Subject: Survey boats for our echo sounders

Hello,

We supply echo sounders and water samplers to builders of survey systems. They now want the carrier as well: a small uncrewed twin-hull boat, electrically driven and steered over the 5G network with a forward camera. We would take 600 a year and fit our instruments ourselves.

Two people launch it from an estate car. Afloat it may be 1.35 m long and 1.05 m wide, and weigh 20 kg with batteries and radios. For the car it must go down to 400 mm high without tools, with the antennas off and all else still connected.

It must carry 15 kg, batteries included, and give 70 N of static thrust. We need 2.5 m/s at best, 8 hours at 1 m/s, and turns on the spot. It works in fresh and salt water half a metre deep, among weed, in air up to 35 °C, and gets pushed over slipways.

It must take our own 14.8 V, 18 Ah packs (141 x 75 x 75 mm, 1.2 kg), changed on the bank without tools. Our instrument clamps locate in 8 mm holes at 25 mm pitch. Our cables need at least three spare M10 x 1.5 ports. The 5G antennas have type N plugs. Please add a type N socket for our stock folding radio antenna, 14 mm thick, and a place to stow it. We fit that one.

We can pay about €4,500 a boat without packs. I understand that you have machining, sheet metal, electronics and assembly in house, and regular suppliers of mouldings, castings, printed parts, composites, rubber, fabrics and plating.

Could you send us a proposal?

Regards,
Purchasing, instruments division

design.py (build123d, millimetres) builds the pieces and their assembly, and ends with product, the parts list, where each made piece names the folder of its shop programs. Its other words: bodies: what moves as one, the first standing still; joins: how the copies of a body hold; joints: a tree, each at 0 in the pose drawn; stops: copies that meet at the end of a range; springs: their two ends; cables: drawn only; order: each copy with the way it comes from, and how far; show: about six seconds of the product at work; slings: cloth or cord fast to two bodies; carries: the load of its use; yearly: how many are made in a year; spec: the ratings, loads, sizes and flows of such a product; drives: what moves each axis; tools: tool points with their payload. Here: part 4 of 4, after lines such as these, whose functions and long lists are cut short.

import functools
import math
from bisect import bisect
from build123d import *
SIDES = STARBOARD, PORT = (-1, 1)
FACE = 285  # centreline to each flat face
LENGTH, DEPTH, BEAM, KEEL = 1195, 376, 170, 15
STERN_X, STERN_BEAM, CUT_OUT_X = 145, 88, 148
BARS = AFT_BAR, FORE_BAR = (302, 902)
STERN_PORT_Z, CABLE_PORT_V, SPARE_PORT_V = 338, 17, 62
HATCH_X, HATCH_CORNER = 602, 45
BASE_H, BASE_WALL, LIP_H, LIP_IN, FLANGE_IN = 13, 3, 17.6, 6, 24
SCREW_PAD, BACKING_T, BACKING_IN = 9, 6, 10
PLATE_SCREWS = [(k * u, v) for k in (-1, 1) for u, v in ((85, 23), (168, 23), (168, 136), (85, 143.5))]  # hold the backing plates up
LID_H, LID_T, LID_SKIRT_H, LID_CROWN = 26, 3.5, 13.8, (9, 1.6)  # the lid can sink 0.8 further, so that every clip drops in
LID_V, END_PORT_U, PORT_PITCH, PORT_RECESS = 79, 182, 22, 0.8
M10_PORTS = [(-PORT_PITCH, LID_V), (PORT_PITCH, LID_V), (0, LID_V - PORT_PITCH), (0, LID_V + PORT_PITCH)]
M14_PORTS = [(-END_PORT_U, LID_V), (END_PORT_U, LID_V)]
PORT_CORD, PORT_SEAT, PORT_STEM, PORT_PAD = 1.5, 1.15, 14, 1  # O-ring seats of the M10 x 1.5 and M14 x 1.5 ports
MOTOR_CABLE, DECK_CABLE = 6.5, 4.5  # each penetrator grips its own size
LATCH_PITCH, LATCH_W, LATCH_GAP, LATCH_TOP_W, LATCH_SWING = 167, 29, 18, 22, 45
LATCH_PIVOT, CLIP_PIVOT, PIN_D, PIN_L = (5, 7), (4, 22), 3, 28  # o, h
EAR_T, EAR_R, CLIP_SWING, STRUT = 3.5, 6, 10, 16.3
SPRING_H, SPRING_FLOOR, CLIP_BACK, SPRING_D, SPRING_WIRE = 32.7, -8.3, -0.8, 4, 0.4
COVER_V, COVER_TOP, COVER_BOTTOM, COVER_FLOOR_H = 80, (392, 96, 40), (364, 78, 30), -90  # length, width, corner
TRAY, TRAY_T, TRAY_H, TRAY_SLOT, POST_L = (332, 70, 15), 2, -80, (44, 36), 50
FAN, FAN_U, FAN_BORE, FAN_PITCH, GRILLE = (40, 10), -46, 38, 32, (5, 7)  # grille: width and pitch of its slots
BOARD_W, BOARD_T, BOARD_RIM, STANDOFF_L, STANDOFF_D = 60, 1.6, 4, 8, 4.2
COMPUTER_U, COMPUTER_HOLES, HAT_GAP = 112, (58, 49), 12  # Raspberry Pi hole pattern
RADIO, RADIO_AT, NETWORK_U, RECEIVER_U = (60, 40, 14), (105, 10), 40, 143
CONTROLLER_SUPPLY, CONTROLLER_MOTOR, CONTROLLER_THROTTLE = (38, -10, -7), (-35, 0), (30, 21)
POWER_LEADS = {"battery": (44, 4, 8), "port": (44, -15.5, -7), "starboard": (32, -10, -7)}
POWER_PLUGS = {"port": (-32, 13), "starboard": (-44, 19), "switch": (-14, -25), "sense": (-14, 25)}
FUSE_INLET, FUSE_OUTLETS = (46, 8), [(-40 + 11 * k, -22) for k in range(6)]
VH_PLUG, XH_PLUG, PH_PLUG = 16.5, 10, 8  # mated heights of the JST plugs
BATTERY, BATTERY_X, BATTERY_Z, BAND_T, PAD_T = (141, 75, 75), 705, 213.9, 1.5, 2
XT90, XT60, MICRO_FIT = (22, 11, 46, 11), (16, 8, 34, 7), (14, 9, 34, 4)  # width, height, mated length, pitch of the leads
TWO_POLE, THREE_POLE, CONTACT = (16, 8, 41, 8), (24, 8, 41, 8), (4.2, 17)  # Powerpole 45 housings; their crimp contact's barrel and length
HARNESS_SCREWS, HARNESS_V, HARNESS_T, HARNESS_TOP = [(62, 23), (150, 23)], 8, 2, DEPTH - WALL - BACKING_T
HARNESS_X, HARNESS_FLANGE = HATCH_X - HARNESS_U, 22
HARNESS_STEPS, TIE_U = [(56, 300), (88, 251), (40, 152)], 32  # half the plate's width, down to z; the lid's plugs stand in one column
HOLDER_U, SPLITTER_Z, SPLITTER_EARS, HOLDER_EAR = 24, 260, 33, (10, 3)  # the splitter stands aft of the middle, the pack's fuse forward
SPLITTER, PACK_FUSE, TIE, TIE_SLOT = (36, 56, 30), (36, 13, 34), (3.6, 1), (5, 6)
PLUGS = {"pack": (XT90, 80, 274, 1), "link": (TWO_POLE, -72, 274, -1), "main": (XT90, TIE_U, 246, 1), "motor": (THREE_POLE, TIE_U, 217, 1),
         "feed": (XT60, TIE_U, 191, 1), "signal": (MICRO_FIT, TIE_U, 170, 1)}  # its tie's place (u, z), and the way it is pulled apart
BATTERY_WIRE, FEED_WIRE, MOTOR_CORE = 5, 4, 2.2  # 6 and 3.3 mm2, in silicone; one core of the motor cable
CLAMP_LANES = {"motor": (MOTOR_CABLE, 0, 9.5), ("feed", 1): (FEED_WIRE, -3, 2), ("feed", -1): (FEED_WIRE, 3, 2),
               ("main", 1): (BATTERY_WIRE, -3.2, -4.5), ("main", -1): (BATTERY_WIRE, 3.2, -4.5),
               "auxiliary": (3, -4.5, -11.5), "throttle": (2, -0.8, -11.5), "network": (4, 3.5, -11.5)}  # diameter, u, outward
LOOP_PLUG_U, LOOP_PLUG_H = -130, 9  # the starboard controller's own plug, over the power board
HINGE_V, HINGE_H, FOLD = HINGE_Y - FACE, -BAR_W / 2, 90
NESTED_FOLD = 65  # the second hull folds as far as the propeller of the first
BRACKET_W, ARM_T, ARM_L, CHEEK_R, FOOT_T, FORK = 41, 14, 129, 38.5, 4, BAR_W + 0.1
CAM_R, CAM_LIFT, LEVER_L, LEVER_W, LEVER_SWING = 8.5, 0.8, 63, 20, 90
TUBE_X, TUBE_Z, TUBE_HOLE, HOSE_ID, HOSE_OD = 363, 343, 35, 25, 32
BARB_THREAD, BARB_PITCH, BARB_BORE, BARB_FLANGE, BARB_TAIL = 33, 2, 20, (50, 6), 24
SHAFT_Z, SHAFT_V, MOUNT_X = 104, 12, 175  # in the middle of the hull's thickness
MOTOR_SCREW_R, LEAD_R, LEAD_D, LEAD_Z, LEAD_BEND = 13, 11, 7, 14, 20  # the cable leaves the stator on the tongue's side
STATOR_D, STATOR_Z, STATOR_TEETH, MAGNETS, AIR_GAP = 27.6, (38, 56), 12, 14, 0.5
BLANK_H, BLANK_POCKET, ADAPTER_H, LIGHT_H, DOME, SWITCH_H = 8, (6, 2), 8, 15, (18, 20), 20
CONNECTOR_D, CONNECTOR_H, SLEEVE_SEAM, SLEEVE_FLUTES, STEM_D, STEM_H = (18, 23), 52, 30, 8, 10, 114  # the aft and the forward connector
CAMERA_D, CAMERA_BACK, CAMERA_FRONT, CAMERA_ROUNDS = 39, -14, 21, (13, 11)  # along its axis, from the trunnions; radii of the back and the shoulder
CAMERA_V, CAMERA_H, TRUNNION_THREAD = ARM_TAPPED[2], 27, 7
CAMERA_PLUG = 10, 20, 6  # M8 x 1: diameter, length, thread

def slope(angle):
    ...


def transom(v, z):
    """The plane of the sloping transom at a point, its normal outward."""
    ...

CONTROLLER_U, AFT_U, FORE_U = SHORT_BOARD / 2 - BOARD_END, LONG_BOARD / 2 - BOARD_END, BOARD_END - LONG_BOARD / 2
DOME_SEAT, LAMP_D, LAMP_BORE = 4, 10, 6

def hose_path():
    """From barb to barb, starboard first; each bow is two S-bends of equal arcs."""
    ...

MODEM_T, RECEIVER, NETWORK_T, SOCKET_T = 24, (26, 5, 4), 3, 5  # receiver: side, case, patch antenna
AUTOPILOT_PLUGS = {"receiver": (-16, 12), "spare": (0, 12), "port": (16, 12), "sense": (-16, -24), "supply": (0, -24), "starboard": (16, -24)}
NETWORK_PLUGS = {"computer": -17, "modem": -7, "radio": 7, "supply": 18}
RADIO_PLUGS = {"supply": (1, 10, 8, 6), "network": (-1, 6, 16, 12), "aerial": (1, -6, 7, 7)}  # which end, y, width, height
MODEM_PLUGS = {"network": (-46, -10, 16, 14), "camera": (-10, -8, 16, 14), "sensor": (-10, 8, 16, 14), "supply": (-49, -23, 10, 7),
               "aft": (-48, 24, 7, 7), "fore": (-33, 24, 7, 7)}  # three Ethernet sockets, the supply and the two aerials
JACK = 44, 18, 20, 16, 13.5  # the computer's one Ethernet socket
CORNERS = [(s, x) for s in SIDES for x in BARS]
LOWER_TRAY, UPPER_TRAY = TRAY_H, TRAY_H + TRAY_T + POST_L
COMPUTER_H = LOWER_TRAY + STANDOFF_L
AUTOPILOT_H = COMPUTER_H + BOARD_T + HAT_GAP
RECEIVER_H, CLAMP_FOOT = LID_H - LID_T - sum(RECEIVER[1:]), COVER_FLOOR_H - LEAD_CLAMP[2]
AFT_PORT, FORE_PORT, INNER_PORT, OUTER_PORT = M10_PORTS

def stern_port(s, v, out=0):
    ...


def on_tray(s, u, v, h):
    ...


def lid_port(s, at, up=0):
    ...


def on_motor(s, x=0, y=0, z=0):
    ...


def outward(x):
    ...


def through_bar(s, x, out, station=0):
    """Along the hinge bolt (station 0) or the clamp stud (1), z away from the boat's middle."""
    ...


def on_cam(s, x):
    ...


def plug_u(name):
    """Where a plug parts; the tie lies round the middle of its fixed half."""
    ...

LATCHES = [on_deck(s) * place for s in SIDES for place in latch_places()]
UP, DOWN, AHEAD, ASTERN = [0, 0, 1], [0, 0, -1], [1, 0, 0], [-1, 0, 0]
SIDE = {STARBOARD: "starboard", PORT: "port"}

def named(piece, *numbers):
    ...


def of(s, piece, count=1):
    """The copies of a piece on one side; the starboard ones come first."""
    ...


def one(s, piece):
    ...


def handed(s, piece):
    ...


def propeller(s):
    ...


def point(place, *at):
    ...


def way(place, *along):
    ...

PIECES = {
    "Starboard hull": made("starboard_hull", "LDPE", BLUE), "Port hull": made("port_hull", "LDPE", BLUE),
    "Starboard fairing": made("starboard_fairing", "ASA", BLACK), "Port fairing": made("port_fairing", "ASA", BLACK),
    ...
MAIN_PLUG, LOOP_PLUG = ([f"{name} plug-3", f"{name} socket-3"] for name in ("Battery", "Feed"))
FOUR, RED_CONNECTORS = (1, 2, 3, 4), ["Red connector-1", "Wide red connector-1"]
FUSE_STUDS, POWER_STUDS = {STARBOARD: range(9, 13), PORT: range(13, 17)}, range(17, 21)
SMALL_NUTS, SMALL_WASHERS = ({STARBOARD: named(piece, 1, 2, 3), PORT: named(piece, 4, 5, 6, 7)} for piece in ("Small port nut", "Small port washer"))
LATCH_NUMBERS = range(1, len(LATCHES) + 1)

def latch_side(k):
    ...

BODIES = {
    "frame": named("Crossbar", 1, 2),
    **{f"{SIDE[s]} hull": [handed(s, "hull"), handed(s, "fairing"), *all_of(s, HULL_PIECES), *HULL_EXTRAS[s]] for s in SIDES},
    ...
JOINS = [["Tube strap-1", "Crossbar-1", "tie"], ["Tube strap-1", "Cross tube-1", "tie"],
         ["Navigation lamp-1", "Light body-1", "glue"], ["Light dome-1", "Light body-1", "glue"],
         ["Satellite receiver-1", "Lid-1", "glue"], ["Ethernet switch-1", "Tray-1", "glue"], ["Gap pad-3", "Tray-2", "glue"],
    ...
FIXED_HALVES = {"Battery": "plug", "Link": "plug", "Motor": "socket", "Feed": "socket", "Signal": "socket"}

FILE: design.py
for s in SIDES:
    lower, upper = of(s, "Tray", 2)
    JOINS += [*[[c, handed(s, "hull"), "overmould"] for c in of(s, "Hull insert", 6)],
              *[[c, one(s, "Lid"), "overmould"] for c in of(s, "Lid insert", 8)], *[[c, one(s, "Lid"), "press"] for c in of(s, "Cover insert", 6)],
              *[[c, one(s, "Electronics cover"), "press"] for c in of(s, "Tray insert", 4) + of(s, "Lead clamp insert", 2)],
              *[[one(s, f"{name} tie"), one(s, held), "tie"] for name, half in FIXED_HALVES.items() for held in (f"{name} {half}", "Harness plate")],
              *[[c, one(s, "Motor base"), "press"] for c in of(s, "Motor insert", 2) + of(s, "Motor bush", 2)],
              *[[c, lower, "press"] for c in of(s, "Board standoff", 4)], [one(s, "Gap pad"), lower, "glue"],
              *[[c, upper, "press"] for c in named("Board standoff", *FUSE_STUDS[s])],
              [one(s, "Stator"), one(s, "Motor base"), "glue"], [one(s, "Magnet rotor"), one(s, "Rotor plate"), "glue"],
              [one(s, "Motor shaft"), one(s, "Rotor plate"), "press"], [one(s, "Lid seal"), one(s, "Lid"), "glue"],
              [one(s, "Deck gasket"), one(s, "Hatch base"), "glue"],
              [one(s, "Battery strap"), handed(s, "hull"), "glue"], [one(s, "Battery strap"), one(s, "Battery"), "tie"],
              [one(s, "Hose clamp"), "Cross tube-1", "clamp"], ["Cross tube-1", one(s, "Hose barb"), "clamp"]]

LID_LIFT, SERVICE_GAP = LIP_H - CLAMP_FOOT + 5, 150  # the lid's leads let it stand this far off its cover
JOINTS, STOPS = [], []
for s in SIDES:
    side, levers = SIDE[s], [k for k, (at, _) in zip(FOUR, CORNERS) if at == s]
    JOINTS += [
        {"name": f"{side} fold", "type": "hinge", "on": "frame", "moves": f"{side} hull", "at": point(through_bar(s, AFT_BAR, 0)), "axis": [-s, 0, 0],
         "range": [0, FOLD], "after": {f"lever {k}": LEVER_SWING for k in levers}, "lifted": True, "holds_by": [f"Cam washer-{levers[0]}", f"Bracket-{levers[0]}"]},
        {"name": f"{side} propeller", "type": "hinge", "on": f"{side} hull", "moves": f"{side} rotor", "at": point(on_motor(s, z=STATOR_Z[0])), "axis": [-s, 0, 0]},
        {"name": f"{side} lid", "type": "slide", "on": f"{side} hull", "moves": f"{side} lid", "at": point(on_tray(s, 0, 0, LIP_H)), "axis": UP,
         "range": [0, LID_LIFT], "lifts_off": True, "comes_out": True,
         "after": {name: angle for k in LATCH_NUMBERS if latch_side(k) == s for name, angle in ((f"clip {k}", CLIP_SWING), (f"latch {k}", LATCH_SWING))}}]
    STOPS += [{"joint": f"{side} fold", "at": 0, "between": ["Crossbar-1", f"Bracket-{levers[0]}"]},
              {"joint": f"{side} fold", "at": FOLD, "between": [f"Clamp stud-{levers[0]}", f"Bracket-{levers[0]}"]}]
for k, corner in zip(FOUR, CORNERS):
    JOINTS.append({"name": f"lever {k}", "type": "hinge", "on": "frame", "moves": f"lever {k}", "at": point(on_cam(*corner)),
                   "axis": way(on_cam(*corner), 0, 0, -1), "range": [0, LEVER_SWING], "holds_by": [f"Cam lever-{k}", f"Cam washer-{k}"]})
    STOPS += [{"joint": f"lever {k}", "at": at, "between": [f"Cam lever-{k}", f"Clamp stud-{k}"]} for at in (0, LEVER_SWING)]
for k, place in zip(LATCH_NUMBERS, LATCHES):
    base = one(latch_side(k), "Hatch base")
    JOINTS += [{"name": f"latch {k}", "type": "hinge", "on": f"{SIDE[latch_side(k)]} hull", "moves": f"latch {k}", "at": point(place, 0, *LATCH_PIVOT),
                "axis": way(place, -1, 0, 0), "range": [0, LATCH_SWING], "after": {f"clip {k}": CLIP_SWING}, "holds_by": [f"Latch clip-{k}", base]},
               {"name": f"clip {k}", "type": "hinge", "on": f"latch {k}", "moves": f"clip {k}", "at": point(place, 0, *CLIP_PIVOT),
                "axis": way(place, 1, 0, 0), "range": [0, CLIP_SWING]}]
    STOPS += [{"joint": f"latch {k}", "at": LATCH_SWING, "between": [f"Latch-{k}", base]},
              {"joint": f"clip {k}", "at": CLIP_SWING, "between": [f"Latch clip-{k}", f"Latch-{k}"]}]
JOINTS.append({"name": "main switch", "type": "hinge", "on": "starboard lid", "moves": "switch knob",
               "at": point(lid_port(STARBOARD, OUTER_PORT, SWITCH_H - 5)), "axis": UP, "holds_by": ["Switch knob-1", "Switch body-1"]})


def put(what, direction=None, travel=30):
    return {"put": [what] if isinstance(what, str) else what, **({"from": direction, "travel": travel} if direction else {})}


def lead_in(what, *moves):
    return {"put": [what], "path": [list(move) for move in moves]}


def aside(name, steps, direction=None, travel=30):
    """Built on the bench, then put in as one."""
    return [{"group": name, "steps": steps}, put(f"@{name}", direction, travel)]


def thruster_steps(s):
    front, rear = of(s, "Motor bush", 2)
    rotor = [put(one(s, "Rotor plate")), put(one(s, "Motor shaft"), AHEAD, 30), put(one(s, "Magnet rotor"), AHEAD, 60)]
    return [put(one(s, "Motor base")), put(of(s, "Motor insert", 2) + [front], AHEAD, 12), put(rear, ASTERN, 10), put(one(s, "Stator"), ASTERN, 50),
            *aside(f"{SIDE[s]} rotor", rotor, ASTERN, 50), put(one(s, "Shaft collar"), AHEAD, 15), put(one(s, "Set screw"), [0, -1, 0], 20),
            put(one(s, "Motor mount"), AHEAD, 20), put(of(s, "Motor screw", 2), AHEAD, 80)]


def tied(s, name, number=None, down=0):
    """A plug is laid on the harness plate, after its way down through the hatch if it has one, and its fixed half is tied."""
    copy = lambda part: f"{name} {part}-{number}" if number else one(s, f"{name} {part}")
    moves = [[0, s * 40, 0], [0, 0, down]] if down else [[0, s * 40, 0]]
    return [{"put": [copy("plug"), copy("socket")], "path": moves}, {"put": [copy("tie")], "in_place": "tied"}]


def harness_steps(s, backing):
    """The fuses and the battery's plugs, made up as one harness, go on their plate, and that on the aft inner backing plate."""
    out = [0, s, 0]
    steps = [put(backing), put(one(s, "Harness plate"), DOWN), put(of(s, "Harness washer", 2), DOWN, 10), put(of(s, "Harness screw", 2), DOWN, 15),
             put(one(s, "Pack fuse"), out), put(one(s, "Holder screw"), out, 15), *tied(s, "Battery"), *tied(s, "Link")]
    if s == STARBOARD:
        steps += [put("Fused splitter-1", out), put(named("Holder screw", 3, 4), out, 15), *tied(s, "Battery", 3)]
    return steps


def hull_steps(s):
    out, inward, aft = [0, s, 0], [0, -s, 0], way(stern_port(s, 0), 0, 0, 1)
    inserts, under_nut = of(s, "Hull insert", 6), ("washer", "spring", "nut")
    by_hatch = lambda v: ([-14 * c for c in aft], (340, s * (LID_V - v), 0), (0, 0, 100))
    screws, plates = of(s, "Plate screw", 8), []
    for name, k in (("Inner", -1), ("Outer", 1)):
        for plate, end in zip(of(s, f"{name} backing plate", 2), (1, -1)):
            own = [c for c, (u, v) in zip(screws, PLATE_SCREWS) if end * u > 0 and k * (v - LID_V) > 0]
            if k < 0 and end * s < 0:
                plates.append({"group": f"{SIDE[s]} harness", "steps": harness_steps(s, plate)})
                plate = f"@{SIDE[s]} harness"
            plates += [lead_in(plate, (0, 0, -BACKING_T - 1), (-end * s * 60, -k * s * 27, 0), (0, 0, 240)), put(own, UP, 15)]
    # The frame's six inserts are already in the hull when it leaves its mould
    return [put(handed(s, "hull")), put(inserts[:4], UP), put(inserts[4:], inward), put(of(s, "Fairing insert", 2), ASTERN), *plates,
            *aside(f"{SIDE[s]} hatch base", [put(one(s, "Hatch base")), put(one(s, "Deck gasket"), DOWN)], UP), put(of(s, "Base screw", 12), UP),
            *aside(f"{SIDE[s]} thruster", thruster_steps(s), inward, 50), put(one(s, "Mount nut"), inward, 15),
            put(one(s, "Mount cap"), out), put(one(s, "Mount bolt"), out, 40),
            put([of(s, "Stern ring", 2)[0], one(s, "Adapter ring")], aft, 10), put([one(s, "Stern penetrator"), one(s, "Stern adapter")], aft),
            *[lead_in(one(s, f"Stern {piece}"), [-14 * c for c in aft], (20, s * 10, -20), (340, s * 45, 0), (0, 0, 100)) for piece in under_nut],
            *[lead_in(one(s, f"Adapter {piece}"), *by_hatch(SPARE_PORT_V)) for piece in under_nut],
            put(of(s, "Stern ring", 2)[1], aft, 10), put(one(s, "Blank"), aft),
            put(handed(s, "fairing"), ASTERN, 90), put(of(s, "Fairing screw", 2), ASTERN, 80),
            put(propeller(s), ASTERN, 70), put(of(s, "Propeller screw", 2), ASTERN, 50), put(of(s, "Side screw", 2), inward)]


def frame_steps(bar):
    x, numbers = BARS[bar], (bar + 1, bar + 3)
    out, back = [outward(x), 0, 0], [-outward(x), 0, 0]
    steps = [put(f"Crossbar-{bar + 1}"), put(named("Bar sleeve", *range(bar + 1, 9, 2)), out), put(named("Bracket", *numbers), UP, 70),
             put(named("Hinge bolt", *numbers), out, 60), put(named("Hinge washer", *numbers), back, 15), put(named("Hinge nut", *numbers), back, 15)]
    for k in numbers:
        clamp = [put(f"Cam lever-{k}"), put(f"Cam barrel-{k}", UP), put(f"Clamp stud-{k}", back, 20), put(f"Cam washer-{k}", back, 70)]
        steps += [*aside(f"clamp {k}", clamp, out, 70), put(f"Thumb nut-{k}", back, 20)]
    return steps


def lid_steps(s):
    lower, upper = of(s, "Tray", 2)
    mount = lambda board, numbers: [put(named("Board standoff", *numbers), DOWN, 12), put(board, UP), put(named("Board screw", *numbers), UP, 12)]
    below = [put(lower), put(one(s, "Gap pad"), UP), *mount(one(s, "Speed controller"), range(1, 5) if s == STARBOARD else range(5, 9)),
             put(one(s, "Fan"), UP), put(of(s, "Fan screw", 2), UP, 15)]
    fuse_board, loop = mount(one(s, "Fuse board"), FUSE_STUDS[s]), []
    if s == STARBOARD:
        below += [put(named("Computer standoff", *FOUR), DOWN, 12), put(["Computer-1", "Ethernet switch-1"], UP),
                  put(named("Autopilot post", *FOUR), UP), put("Autopilot-1", UP), put(named("Autopilot screw", *FOUR), UP, 12)]
        above = [put(upper), put("Gap pad-3", UP), *mount("Power board-1", POWER_STUDS), put("Radio-1", DOWN), put(named("Radio screw", 1, 2), UP, 12), *fuse_board]
        loop = [put(LOOP_PLUG, UP)]
        fittings = [put(["Light body-1", "Radio socket-1", *named("Blank", 3, 4)], UP), put(["Switch body-1", "Switch knob-1"], UP),
                    *aside("antenna clip", [put("Antenna clip-1"), put("Clip insert-1", DOWN, 10)], UP),
                    put("Navigation lamp-1", UP), put("Light dome-1", UP), put("Clip washer-1", DOWN, 15), put("Clip screw-1", DOWN, 20),
                    put("Satellite receiver-1", DOWN)]
    else:
        above = [put(upper), *fuse_board, put("Modem-1", UP), put(named("Modem screw", *FOUR), DOWN, 12)]
        fittings = [put([*named("Antenna socket", 1, 2), *named("Lid penetrator", 1, 2), *RED_CONNECTORS], UP),
                    *[put([f"Antenna plug-{k}", f"Antenna-{k}"], UP) for k in (1, 2)], put(["Yellow plug-1", "Grey plug-1"], UP),
                    put("Red dust cap-1", UP, STEM_H), put(named("Plug cap", 1, 2), UP), {"put": ["Cable tie-1"], "in_place": "tied"}]
    tub = [put(one(s, "Electronics cover")), put(of(s, "Tray insert", 4) + of(s, "Lead clamp insert", 2), UP, 110),
           *aside(f"{SIDE[s]} lower tray", below, UP, 110), put(of(s, "Tray post", 4), UP, 110),
           *aside(f"{SIDE[s]} upper tray", above, UP, 60), put(of(s, "Tray screw", 4), UP, 60), *loop,
           put([one(s, "Lead clamp"), one(s, "Lead grip")], DOWN, 15), put(of(s, "Lead clamp screw", 2), DOWN, 20)]
    # The lid's top inserts are already in it when it leaves its mould
    # The lid's leads are plugged in while the loaded cover still stands off, and their loops fold in as it closes
    return [put(one(s, "Lid")), put(of(s, "Lid insert", 8), UP, 15), put(of(s, "Cover insert", 6) + of(s, "Lid seal"), DOWN, 15),
            put(of(s, "Small port ring", 4) + of(s, "Large port ring", 2), UP, 10), *fittings,
            put(SMALL_WASHERS[s] + of(s, "Large port washer", 2), DOWN, 20), put(SMALL_NUTS[s] + of(s, "Large port nut", 2), DOWN, 20),
            *aside(f"{SIDE[s]} electronics", tub, DOWN, SERVICE_GAP), put(of(s, "Cover screw", 6), DOWN, 110)]


def latch_steps(k, place):
    out, along = way(place, 0, 1, 0), way(place, 1, 0, 0)
    latch = [put(f"Latch-{k}"), put(f"Clip spring-{k}", out, 20), put(f"Latch clip-{k}", out, 20), put(f"Clip pin-{k}", along)]
    return [{"group": f"latch {k}", "steps": latch}, lead_in(f"@latch {k}", (0, 0, 6), [30 * c for c in out]), put(f"Latch pin-{k}", along)]


ORDER = [*aside("starboard hull", hull_steps(STARBOARD)), *aside("port hull", hull_steps(PORT), [0, 1, 0], 100),
         *aside("aft frame", frame_steps(0), UP, 70), *aside("fore frame", frame_steps(1), UP, 70), put(named("Deck screw", *range(1, 9)), UP)]
for s in SIDES:
    ORDER += [*aside(f"{SIDE[s]} barb", [put(one(s, "Hose barb")), put(one(s, "Barb ring"), [0, s, 0])], [0, -s, 0]),
              lead_in(one(s, "C-nut"), (0, s * 70, 0), (120, 0, 0), (0, 0, 100)),
              lead_in(one(s, "Battery"), (0, s * 32, 60), (0, 0, 160)), {"put": of(s, "Battery strap"), "in_place": "wound"},
              put(one(s, "Hose clamp"), [0, -s, 0]), *[step for name in ("Signal", "Feed", "Motor") for step in tied(s, name, down=230)],
              {"put": of(s, "Motor contact", 3), "path": [[-CONTACT[1] - 1, 0, 0], [0, s * 45, 0], [0, 0, 230]]}]
# The cross harness lies ready-made in the hose; its three plugs at each end, 18 across at most, pass the barb one after another.
# The hose is bent and pushed onto its two barbs
ORDER += [{"put": ["Cross tube-1"], "in_place": "threaded"}, {"put": ["Tube strap-1"], "in_place": "wound"},
          put("Camera stand-1", UP), put("Stand screw-1", UP, 50), put(["Camera-1", "Camera window-1"], UP), *[put(one(s, "Camera screw"), [0, s, 0], 15) for s in SIDES],
          *[step for s in SIDES for step in aside(f"{SIDE[s]} lid", lid_steps(s), UP, 140)], put("Camera plug-1", ASTERN, 12),
          *[step for k, place in zip(LATCH_NUMBERS, LATCHES) for step in latch_steps(k, place)]]


def in_hull(s, x, v, z):
    return f"{SIDE[s]} hull", Vector(x, s * (FACE + v), z)


def in_lid(s, u, v, h):
    return f"{SIDE[s]} lid", on_tray(s, u, v, h).position


def cable(d, *corners, finish="black rubber", radius=None):
    """Straight runs between corners (body, point), each bend rounded to three and a half diameters, or to radius."""
    points = [at for _, at in corners]
    runs = [(b - a).normalized() for a, b in zip(points, points[1:])]
    through = [(corners[0][0], points[0], runs[0])]
    for (body, at), before, after in zip(corners[1:], runs, runs[1:]):
        bend = before.get_angle(after)
        reach = (radius or 3.5 * d) * slope(bend / 2)
        through += [(body, at, (before + after).normalized())] if body == "frame" or bend < 1 else [(body, at - before * reach, before), (body, at + after * reach, after)]
    through.append((corners[-1][0], points[-1], runs[-1]))
    return {"d": d, "finish": finish, "through": [[body, [round(c, 1) for c in at], [round(c, 3) for c in run]] for body, at, run in through]}


S, P = STARBOARD, PORT
LOWER_TOP, UPPER_TOP = (tray + STANDOFF_L + BOARD_T for tray in (LOWER_TRAY, UPPER_TRAY))
AUTOPILOT_TOP, MODEM_TOP, NETWORK_TOP = AUTOPILOT_H + BOARD_T, UPPER_TRAY + TRAY_T + MODEM_T, LOWER_TRAY + TRAY_T + NETWORK_T
STEM_END = LID_H - PORT_STEM
POLES = {1: "red rubber", -1: "black rubber"}
RED, WHITE, NETWORK = POLES[1], "white rubber", "blue rubber"
SIGNALS = {"auxiliary": (RED, 1), "throttle": (WHITE, 0), "network": (NETWORK, -1)}  # colour, place in the plug
TUBE_LANES = {("main", 1): (4.2, -5.3), ("main", -1): (4.2, 0.2), ("feed", -1): (-1, 3), ("feed", 1): (1.5, 7.2),
              "auxiliary": (-3.5, -7), "throttle": (-5, -3.5), "network": (-6.5, 0.5)}  # forward, up
DROP_V, HARNESS_BEND = 60, 20  # the cross harness hangs this far from the flat face
SLACK_X, CORES_L = (495, 622), 26  # the lid's leads lie in an S between these; the motor cable's stripped end
BESIDE_TRAY = TRAY[1] / 2 + 2.5


def rise(s, u, v, foot, h):
    """Straight up from a plug or pad at height foot to h."""
    return [in_lid(s, u, v, foot), in_lid(s, u, v, h)]


def over_lid(s, *places):
    return [in_lid(s, *at) for at in places]


def controller(s, at, h, plug=0):
    return rise(s, CONTROLLER_U + at[0], at[1], LOWER_TOP + plug, h)


def power(at, h, plug=0):
    return rise(S, AFT_U + at[0], at[1], UPPER_TOP + plug, h)


def pole_of(pads, pole):
    x, y, step = pads
    return x, y + pole * step / 2


def fuse(s, at, h):
    return rise(s, s * (AFT_U + at[0]), s * at[1], UPPER_TOP + (XH_PLUG if at in FUSE_OUTLETS[3:] else VH_PLUG), h)


def down_side(s, outlet, h):
    """From an outlet of the fuse board over the upper tray's edge, and down beside it to h."""
    foot, top = fuse(s, FUSE_OUTLETS[outlet], 6)
    u = top[1].X - HATCH_X
    return [foot, top, *over_lid(s, (u, -s * BESIDE_TRAY, 6), (u, -s * BESIDE_TRAY, h))]

def autopilot(plug):
    return rise(S, COMPUTER_U - AUTOPILOT_PLUGS[plug][0], -AUTOPILOT_PLUGS[plug][1], AUTOPILOT_TOP + SOCKET_T, UNDER_RADIO)


def network(plug, h):
    return rise(S, NETWORK_U, NETWORK_PLUGS[plug], NETWORK_TOP + SOCKET_T, h)


def modem(plug, h):
    return rise(P, FORE_U + MODEM_PLUGS[plug][0], MODEM_PLUGS[plug][1], MODEM_TOP + SOCKET_T, h)


def modem_jack(plug, end, out):
    """From a socket of the modem that opens forward (1) or aft (-1), straight out of it."""
    u, v, length, _ = MODEM_PLUGS[plug]
    return [in_lid(P, FORE_U + u + end * (length / 2 + k), v, MODEM_TOP + SOCKET_T / 2) for k in (0, out)]


def radio(plug, out):
    """From a socket of the radio, straight out of its end."""
    end, y, _, _ = RADIO_PLUGS[plug]
    return [in_lid(S, RADIO_AT[0] + end * (RADIO[0] / 2 + 2 + k), RADIO_AT[1] + y, UPPER_TRAY - RADIO[2] / 2) for k in (0, out)]


def fan(s, h):
    """Out of the fan's inboard side, and up to h."""
    foot = LOWER_TRAY + TRAY_T + FAN[1] - 2
    return [in_lid(s, FAN_U, -s * FAN[0] / 2, foot), *rise(s, FAN_U, -s * (FAN[0] / 2 + 13), foot, h)]


def under_port(s, at, h):
    return rise(s, at[0], s * (at[1] - COVER_V), STEM_END - PORT_RECESS * (at in M10_PORTS), h)


def at_plug(s, name, end, place=0, out=0):
    """A point on a lead's line, out from the forward (1) or aft (-1) end of a plug; place counts upward, in pitches."""
    (_, thick, length, pitch), _, z, _ = PLUGS[name]
    return in_hull(s, HARNESS_X + plug_u(name) + end * (length / 2 + out), HARNESS_V + HARNESS_T + thick / 2, z + place * pitch)


def up_to(corner, u):
    """Along the harness plate, from a corner to u."""
    body, at = corner
    return [corner, (body, Vector(HARNESS_X + u, at.Y, at.Z))]


def pigtail(s, corners, lane, name, place=0, short=0, finish="black rubber"):
    """From its corners in the lid down through the clamp, and in a slack S to its plug: 340 or more below the clamp, so that the lid
    can stand on the deck while the plugs are parted."""
    d, u, outward_by = CLAMP_LANES[lane]
    plug = at_plug(s, name, 1, place, short)
    near, z, drop = abs(plug[1].Y) - FACE, plug[1].Z, COVER_V + outward_by
    turn, (aft, fore) = max((drop - near) / 2, 6.5 * d), SLACK_X
    slack = [(HATCH_X + u, drop), (aft, near + 2 * turn), (aft, near + turn), (fore, near + turn), (fore, near)]
    return cable(d, *corners, *rise(s, u, s * outward_by, corners[-1][1].Z - DEPTH, CLAMP_FOOT), *[in_hull(s, x, v, z) for x, v in slack], plug,
                 finish=finish, radius=3.05 * d)


def cross_over(lane, name, place, finish):
    """A lead of the cross harness, from its plug in the starboard hull through the cross tube to its plug in the port hull."""
    ahead, up = TUBE_LANES[lane]

    def half(s):
        plug, x, v = at_plug(s, name, -1, place), TUBE_X + ahead, DROP_V + up
        lead_off = up_to(plug, x - HARNESS_X if name == "link" else -HOLDER_U)
        return [*lead_off, in_hull(s, x, v, plug[1].Z), in_hull(s, x, v, TUBE_Z + up), in_hull(s, x, -BARB_FLANGE[1], TUBE_Z + up)]

    def in_hose(t):
        along = hose_path() % t
        forward = along.cross(Vector(UP)).normalized()
        return "frame", hose_path() @ t + forward * ahead + forward.cross(along) * up

    return cable(CLAMP_LANES[lane][0], *half(S), *[in_hose(k / 32) for k in range(1, 32)], *half(P)[::-1], finish=finish, radius=HARNESS_BEND)


def motor_leads(s):
    """Out of the stator in one easy bend, up through the fairing and the transom, and forward to its plug; from there to the controller."""
    port, x, v = transom(CABLE_PORT_V, STERN_PORT_Z), CUT_OUT_X - LEAD_Z, SHAFT_V - LEAD_R
    outside, inside = (port.origin + port.z_dir * k for k in (42, -45))
    spread = [(MOTOR_CORE / THREE_POLE[3], CORES_L), (MOTOR_CORE / THREE_POLE[3], CORES_L - 4), (1, 5), (1, 0)]
    thruster = cable(MOTOR_CABLE, in_hull(s, x - LEAD_BEND, v, SHAFT_Z), in_hull(s, x, v, SHAFT_Z), in_hull(s, x, v, 130), in_hull(s, x, SHAFT_V, 154),
                     in_hull(s, 112, SHAFT_V, 174), in_hull(s, 54, 10.5, 180), in_hull(s, 72, 10.5, 250), in_hull(s, *outside), in_hull(s, *inside),
                     in_hull(s, 300, 30, 245), *up_to(at_plug(s, "motor", -1, 0, CORES_L), -HARNESS_STEPS[1][0])[::-1], radius=LEAD_BEND)
    cores = [cable(MOTOR_CORE, *[at_plug(s, "motor", end, k * share, out) for share, out in spread]) for end in (-1, 1) for k in (-1, 0, 1)]
    return [thruster, *cores, pigtail(s, controller(s, CONTROLLER_MOTOR, -35), "motor", "motor", short=CORES_L)]


def battery_leads(pole):
    """Each pack to its plug and fuse, both to the splitter, and that to the power board; the plus leads lie uppermost."""
    place, ways = pole / 2, []
    for s in SIDES:
        inlet, link, fore = at_plug(s, "pack", -1, place), at_plug(s, "link", 1, place), at_plug(s, "pack", 1, place)
        x, arch = BATTERY_X + pole * XT90[3] / 2, fore[1].Z + PACK_LEAD_ARCH
        ways.append([in_hull(s, x, PACK_LEAD_V, BATTERY_Z + BATTERY[2] / 2), in_hull(s, x, PACK_LEAD_V, arch), in_hull(s, BATTERY_X - 45 - 2 * pole, PACK_LEAD_V, arch),
                     at_plug(s, "pack", 1, place, 20 - 2 * pole), fore])
        onward = up_to(inlet, SPLITTER[0] / 2 - HOLDER_U)[1:] if s == S else [up_to(inlet, -10)[1], up_to(link, -50)[1], link]
        if pole > 0:
            ways += [up_to(inlet, HOLDER_U + PACK_FUSE[0] / 2), [up_to(inlet, HOLDER_U - PACK_FUSE[0] / 2)[1], *onward]]
        else:
            ways.append([inlet, *onward])
    ways += [up_to(at_plug(S, "link", 1, place), -HOLDER_U - SPLITTER[0] / 2), up_to(at_plug(S, "main", -1, place), SPLITTER[0] / 2 - HOLDER_U)]
    return [*[cable(BATTERY_WIRE, *corners, finish=POLES[pole], radius=3.05 * BATTERY_WIRE) for corners in ways], cross_over(("main", pole), "link", place, POLES[pole]),
            pigtail(S, power(pole_of(POWER_LEADS["battery"], pole), 3 - 3.5 * pole), ("main", pole), "main", place, finish=POLES[pole])]


def feed_leads(pole):
    """Power board to the two speed controllers: round the trays' aft end to the starboard one, across the boat to the port one."""
    lane, (_, v) = ("feed", pole), pole_of(CONTROLLER_SUPPLY, pole)
    ways = [[*power(pole_of(POWER_LEADS["starboard"], pole), LOOP_PLUG_H), in_lid(S, LOOP_PLUG_U + XT60[2] / 2, v, LOOP_PLUG_H)],
            [*over_lid(S, (LOOP_PLUG_U - XT60[2] / 2, v, LOOP_PLUG_H), (-175, v, LOOP_PLUG_H), (-175, v, -46)),
             *controller(S, pole_of(CONTROLLER_SUPPLY, pole), -46)[::-1]]]
    ends = {S: power(pole_of(POWER_LEADS["port"], pole), 3 - 3 * pole), P: controller(P, pole_of(CONTROLLER_SUPPLY, pole), -3 * pole - 47)}
    return [*[cable(FEED_WIRE, *corners, finish=POLES[pole]) for corners in ways], cross_over(lane, "feed", pole / 2, POLES[pole]),
            *[pigtail(s, corners, lane, "feed", pole / 2, finish=POLES[pole]) for s, corners in ends.items()]]


def lid_to_lid(name, starboard, port):
    """A light lead in three lengths, parted at the signal plugs; starboard, port: its corners in each lid."""
    finish, place = SIGNALS[name]
    return [*[pigtail(s, corners, name, "signal", place, finish=finish) for s, corners in ((S, starboard), (P, port))], cross_over(name, "signal", place, finish)]


def deck_lead(at, plug):
    """From a socket of the modem, in a hairpin over it, up to a penetrator."""
    k = math.copysign(1, MODEM_PLUGS[plug][1])
    return [*modem_jack(plug, 1, 43), *over_lid(P, (140, k * 36.5, 3), (40, k * 35.5, 3), (24, k * 30, -7)), *under_port(P, at, -7)[::-1]]


JACK_AT = COMPUTER_U - JACK[0] - JACK[2] / 2, -JACK[1], COMPUTER_H + BOARD_T + JACK[4] / 2
UNDER_RADIO = UPPER_TRAY - RADIO[2] - 2.5
PACK_LEAD_V, PACK_LEAD_ARCH = 22, 30  # the arch gives the pack's plug its travel
CAMERA_LEAD = CAMERA_V, DEPTH + ARM_T + CAMERA_H

CABLES = [
    # Power; the packs' balance leads are left out
    *[lead for pole in POLES for lead in battery_leads(pole) + feed_leads(pole)], *[lead for s in SIDES for lead in motor_leads(s)],
    # Feeds of the two fuse boards
    cable(3, *power(POWER_PLUGS["starboard"], 9, VH_PLUG), in_lid(S, 18, 18, 9), *fuse(S, FUSE_INLET, 9)[::-1], finish=RED),
    *lid_to_lid("auxiliary", power(POWER_PLUGS["port"], 9, VH_PLUG), [*fuse(P, FUSE_INLET, 9), in_lid(P, -38, -11.5, 9)]),
    # Voltage and current to the autopilot
    cable(2, *power(POWER_PLUGS["sense"], 3, PH_PLUG), *over_lid(S, (-98, BESIDE_TRAY, 3), (50, BESIDE_TRAY, 3), (70, BESIDE_TRAY, 11), (128, BESIDE_TRAY, 11),
                                                                 (128, BESIDE_TRAY, UNDER_RADIO)), *autopilot("sense")[::-1], radius=6.2),
    # Throttle pulses
    cable(2, *autopilot("starboard"), *controller(S, CONTROLLER_THROTTLE, UNDER_RADIO, PH_PLUG)[::-1], finish=WHITE),
    *lid_to_lid("throttle", [*autopilot("port"), in_lid(S, 50, -2, UNDER_RADIO)],
                [*controller(P, CONTROLLER_THROTTLE, -55.5, PH_PLUG), *over_lid(P, (-26, -26, -55.5), (-0.8, -26, -55.5))]),
    # Network: modem, computer and radio to the Ethernet switch
    *lid_to_lid("network", network("modem", -54), modem_jack("network", -1, 12)),
    cable(3, *over_lid(S, JACK_AT, (52, *JACK_AT[1:]), (46, -22, JACK_AT[2]), (18, -25, JACK_AT[2]), (18, -25, -41)), *network("computer", -41)[::-1], finish=NETWORK),
    cable(3, *radio("network", 10), *network("radio", UPPER_TRAY - RADIO[2] / 2)[::-1], finish=NETWORK),
    # Starboard outlets: radio, Ethernet switch, computer, fan
    cable(2, *down_side(S, 0, -35), in_lid(S, 152, 34, -35), *radio("supply", 15)[::-1], finish=RED, radius=6.2),
    cable(2, *down_side(S, 2, -58), in_lid(S, NETWORK_U, 36, -58), *network("supply", -58)[::-1], finish=RED),
    cable(2, *down_side(S, 3, UNDER_RADIO), *autopilot("supply")[::-1], finish=RED),
    cable(2, *down_side(S, 4, -52), *fan(S, -52)[::-1]),
    # Port outlets: modem, fan
    cable(2, *down_side(P, 2, -14), *over_lid(P, (-100, -33, -14), (-40, -33, -14), (10, -23, -18), (34, -23, -18)), *modem_jack("supply", -1, 11)[::-1], finish=RED),
    cable(2, *down_side(P, 3, -50), *fan(P, -50)[::-1]),
    # From here on each lead joins a lid to its cover, in a service loop that lies over the fixed leads. It is plugged in on the upper
    # tray or, if it comes up from under that tray, at the lid.
    # Starboard: main switch, lamp, satellite receiver with its compass, radio aerial
    cable(2, *power(POWER_PLUGS["switch"], 3, PH_PLUG), *over_lid(S, (-90, -36, 3), (40, -36, 3), (40, -21, 3)), *under_port(S, OUTER_PORT, 3)[::-1]),
    cable(2, *fuse(S, FUSE_OUTLETS[5], 13), *over_lid(S, (60, 28, 13), (20, 32, 10), (-150, 30, 10), (-176, 17, 10), (-176, 17, -20)),
          *rise(S, -END_PORT_U, COVER_V - LID_V, -20, LID_H + LIGHT_H - DOME_SEAT - 6)),
    cable(2, *autopilot("receiver"), *over_lid(S, (174, -11, UNDER_RADIO), (174, -11, 9), (70, -16, 11), (70, 0, RECEIVER_H + 2),
                                               (RECEIVER_U - RECEIVER[0] / 2 - 2, 0, RECEIVER_H + 2))),
    cable(2, *radio("aerial", 10), *over_lid(S, (174, 11, -35), (174, 11, 4.5), (90, 11, 4.5), (90, -4, 4.5)), *under_port(S, M14_PORTS[1], 4.5)[::-1]),
    # Port: the red connectors and the two aerials
    cable(2, *fuse(P, FUSE_OUTLETS[1], 6), *over_lid(P, (-128, 18, 6), (-34, 18, 6), (-34, 18, -22)), *under_port(P, AFT_PORT, -22)[::-1]),
    cable(2, *fuse(P, FUSE_OUTLETS[0], 6), *over_lid(P, (-139, 24, 6), (-28, 24, 6), (-12, 11, 6), (10, 11, 6), (10, 11, -20)), *under_port(P, FORE_PORT, -20)[::-1]),
    cable(2, *modem("aft", 11), *over_lid(P, (25, 32, 11), (-150, 30, 11), (-176, 17, 9), (-176, 17, -20)), *under_port(P, M14_PORTS[0], -20)[::-1]),
    cable(2, *modem("fore", 11), *over_lid(P, (150, 22, 11), (176, 17, 9), (176, 17, -34)), *under_port(P, M14_PORTS[1], -34)[::-1]),
    # Camera, in a loop over the deck to its plug; a spare sensor lead, its end potted, coiled twice and tied up
    cable(DECK_CABLE, *deck_lead(INNER_PORT, "camera"), *over_lid(P, (0, -23, 66), (10, -25, 136), (42, -64, 136), (62, -80, 40)),
          in_hull(P, 688, -12, 401), in_hull(P, 722, -18, 380), in_hull(P, 770, -19, 374), in_hull(P, 806, -2, 382), in_hull(P, 832, 36, 400),
          in_hull(P, 855, *CAMERA_LEAD), in_hull(P, FORE_BAR + CAMERA_BACK - CAMERA_PLUG[1], *CAMERA_LEAD), radius=3.05 * DECK_CABLE),
    cable(DECK_CABLE, *deck_lead(OUTER_PORT, "sensor"), *over_lid(P, (0, 21, 60), (6, 21, 128), (48, 21, 128), (74, 21, 80), (62, 26, 34), (18, 32, 36),
                                                                  (16, 32, 88), (46, 34, 88), (58, 38, 46), (34, 42, 44)), radius=3.05 * DECK_CABLE),
]

PAYLOAD_KG = 12.6  # with the two packs, the rated 15 kg
product = {
    "name": "Twin-hull uncrewed survey boat",
    "yearly": 600,
    "pieces": PIECES,
    "bodies": BODIES,
    "joins": JOINS,
    "joints": JOINTS,
    "stops": STOPS,
    "springs": [{"copy": f"Clip spring-{k}", "from": [f"latch {k}", point(place, 0, SPRING_FLOOR, SPRING_H)],
                 "to": [f"clip {k}", point(place, 0, CLIP_BACK, SPRING_H)]} for k, place in zip(LATCH_NUMBERS, LATCHES)],
    "slings": [["Cross tube-1", "starboard hull", "port hull"]],  # a hose whose two bows turn into arches as the hulls fold
    # 470 rpm/V gives 0.02 N m an ampere: 0.5 N m at the controller's limit of 25 A in the winding, about 40 N of thrust from each propeller
    "drives": [{"joint": f"{SIDE[s]} propeller", "by": [one(s, "Stator"), one(s, "Magnet rotor")], "rated": 0.45, "peak": 0.5, "speed": 18000} for s in SIDES],
    "tools": [{"on": f"Crossbar-{k}", "at": [x, 0, DEPTH], "payload_kg": PAYLOAD_KG / 2} for k, x in enumerate(BARS, 1)],
    # Rails
    #   14.8 V (12 to 16.8), 60 A, in 6 mm2: each pack -> XT90 under its hatch -> its own 40 A fuse -> splitter with the 60 A main fuse
    #     -> XT90 -> shunt and switch on the power board. A pack is unplugged at its XT90, to be charged or changed.
    #     The port pack reaches the splitter by the link in the cross tube, which has a 45 A Powerpole plug at each end.
    #   Motors, 14.8 V 25 A each, in 3.3 mm2: a 30 A fuse on the power board -> XT60 -> speed controller -> Powerpole -> three-core motor cable.
    #     Each controller reads its winding current on its own shunt and holds it to 25 A, and cuts back at 100 C on its thermistor.
    #   Accessories, 14.8 V 5 A and 5 V 3 A in each lid: a 5 A fuse of its own on the power board -> fuse board, three 3 A outlets on each rail.
    #     The 14.8 V outlets are JST VH and the 5 V ones JST XH, so that no plug fits the wrong rail.
    #     Starboard 5 V: computer with autopilot and satellite receiver; navigation lamp; fan. Starboard 14.8 V: radio; Ethernet switch.
    #     Port 5 V: fan. Port 14.8 V: the two red connectors; the 5G modem, which powers and reads the camera over Ethernet,
    #     and the spare sensor lead likewise. The camera's lead unscrews at the camera when the port lid comes off.
    #   The lid's rotary switch drives the power board's transistors: open, it cuts both motors and all else.
    #   The autopilot gives each controller its throttle pulse, reads voltage and total current from the power board, and steers by the
    #   compass in the satellite receiver. It passes 5 V on to the computer by its header and to the receiver by its lead.
    #   Computer, radio and modem meet in the Ethernet switch. The motors have no encoder or brake: the controllers read their back voltage.
    #   Each fan changes its lid's air for the hull's, which the water cools.
    "cables": CABLES,
    "order": ORDER,
    "carries": [{"on": named("Crossbar", 1, 2), "newtons": 150}],
    "show": [{"light": True, "seconds": 0.4},
             {"move": {"starboard propeller": 2160, "port propeller": 2160}, "seconds": 2, "steady": True},
             {"move": {"starboard propeller": 3240, "port propeller": 1080}, "seconds": 1.2, "steady": True},
             {"move": {f"lever {k}": LEVER_SWING for k in FOUR}, "seconds": 0.5},
             {"move": {"port fold": FOLD}, "seconds": 0.6}, {"move": {"starboard fold": NESTED_FOLD}, "seconds": 0.6},
             {"move": {"starboard fold": 0}, "seconds": 0.5}, {"move": {"port fold": 0}, "seconds": 0.5},
             {"move": {f"lever {k}": 0 for k in FOUR}, "seconds": 0.4}],
    "spec": {"size": [LENGTH, 930, None], "grams": 17500, "volts": 14.8, "watts": 800,
             "loads": [{"on": propeller(s), "newtons": 42, "way": AHEAD} for s in SIDES]},
}
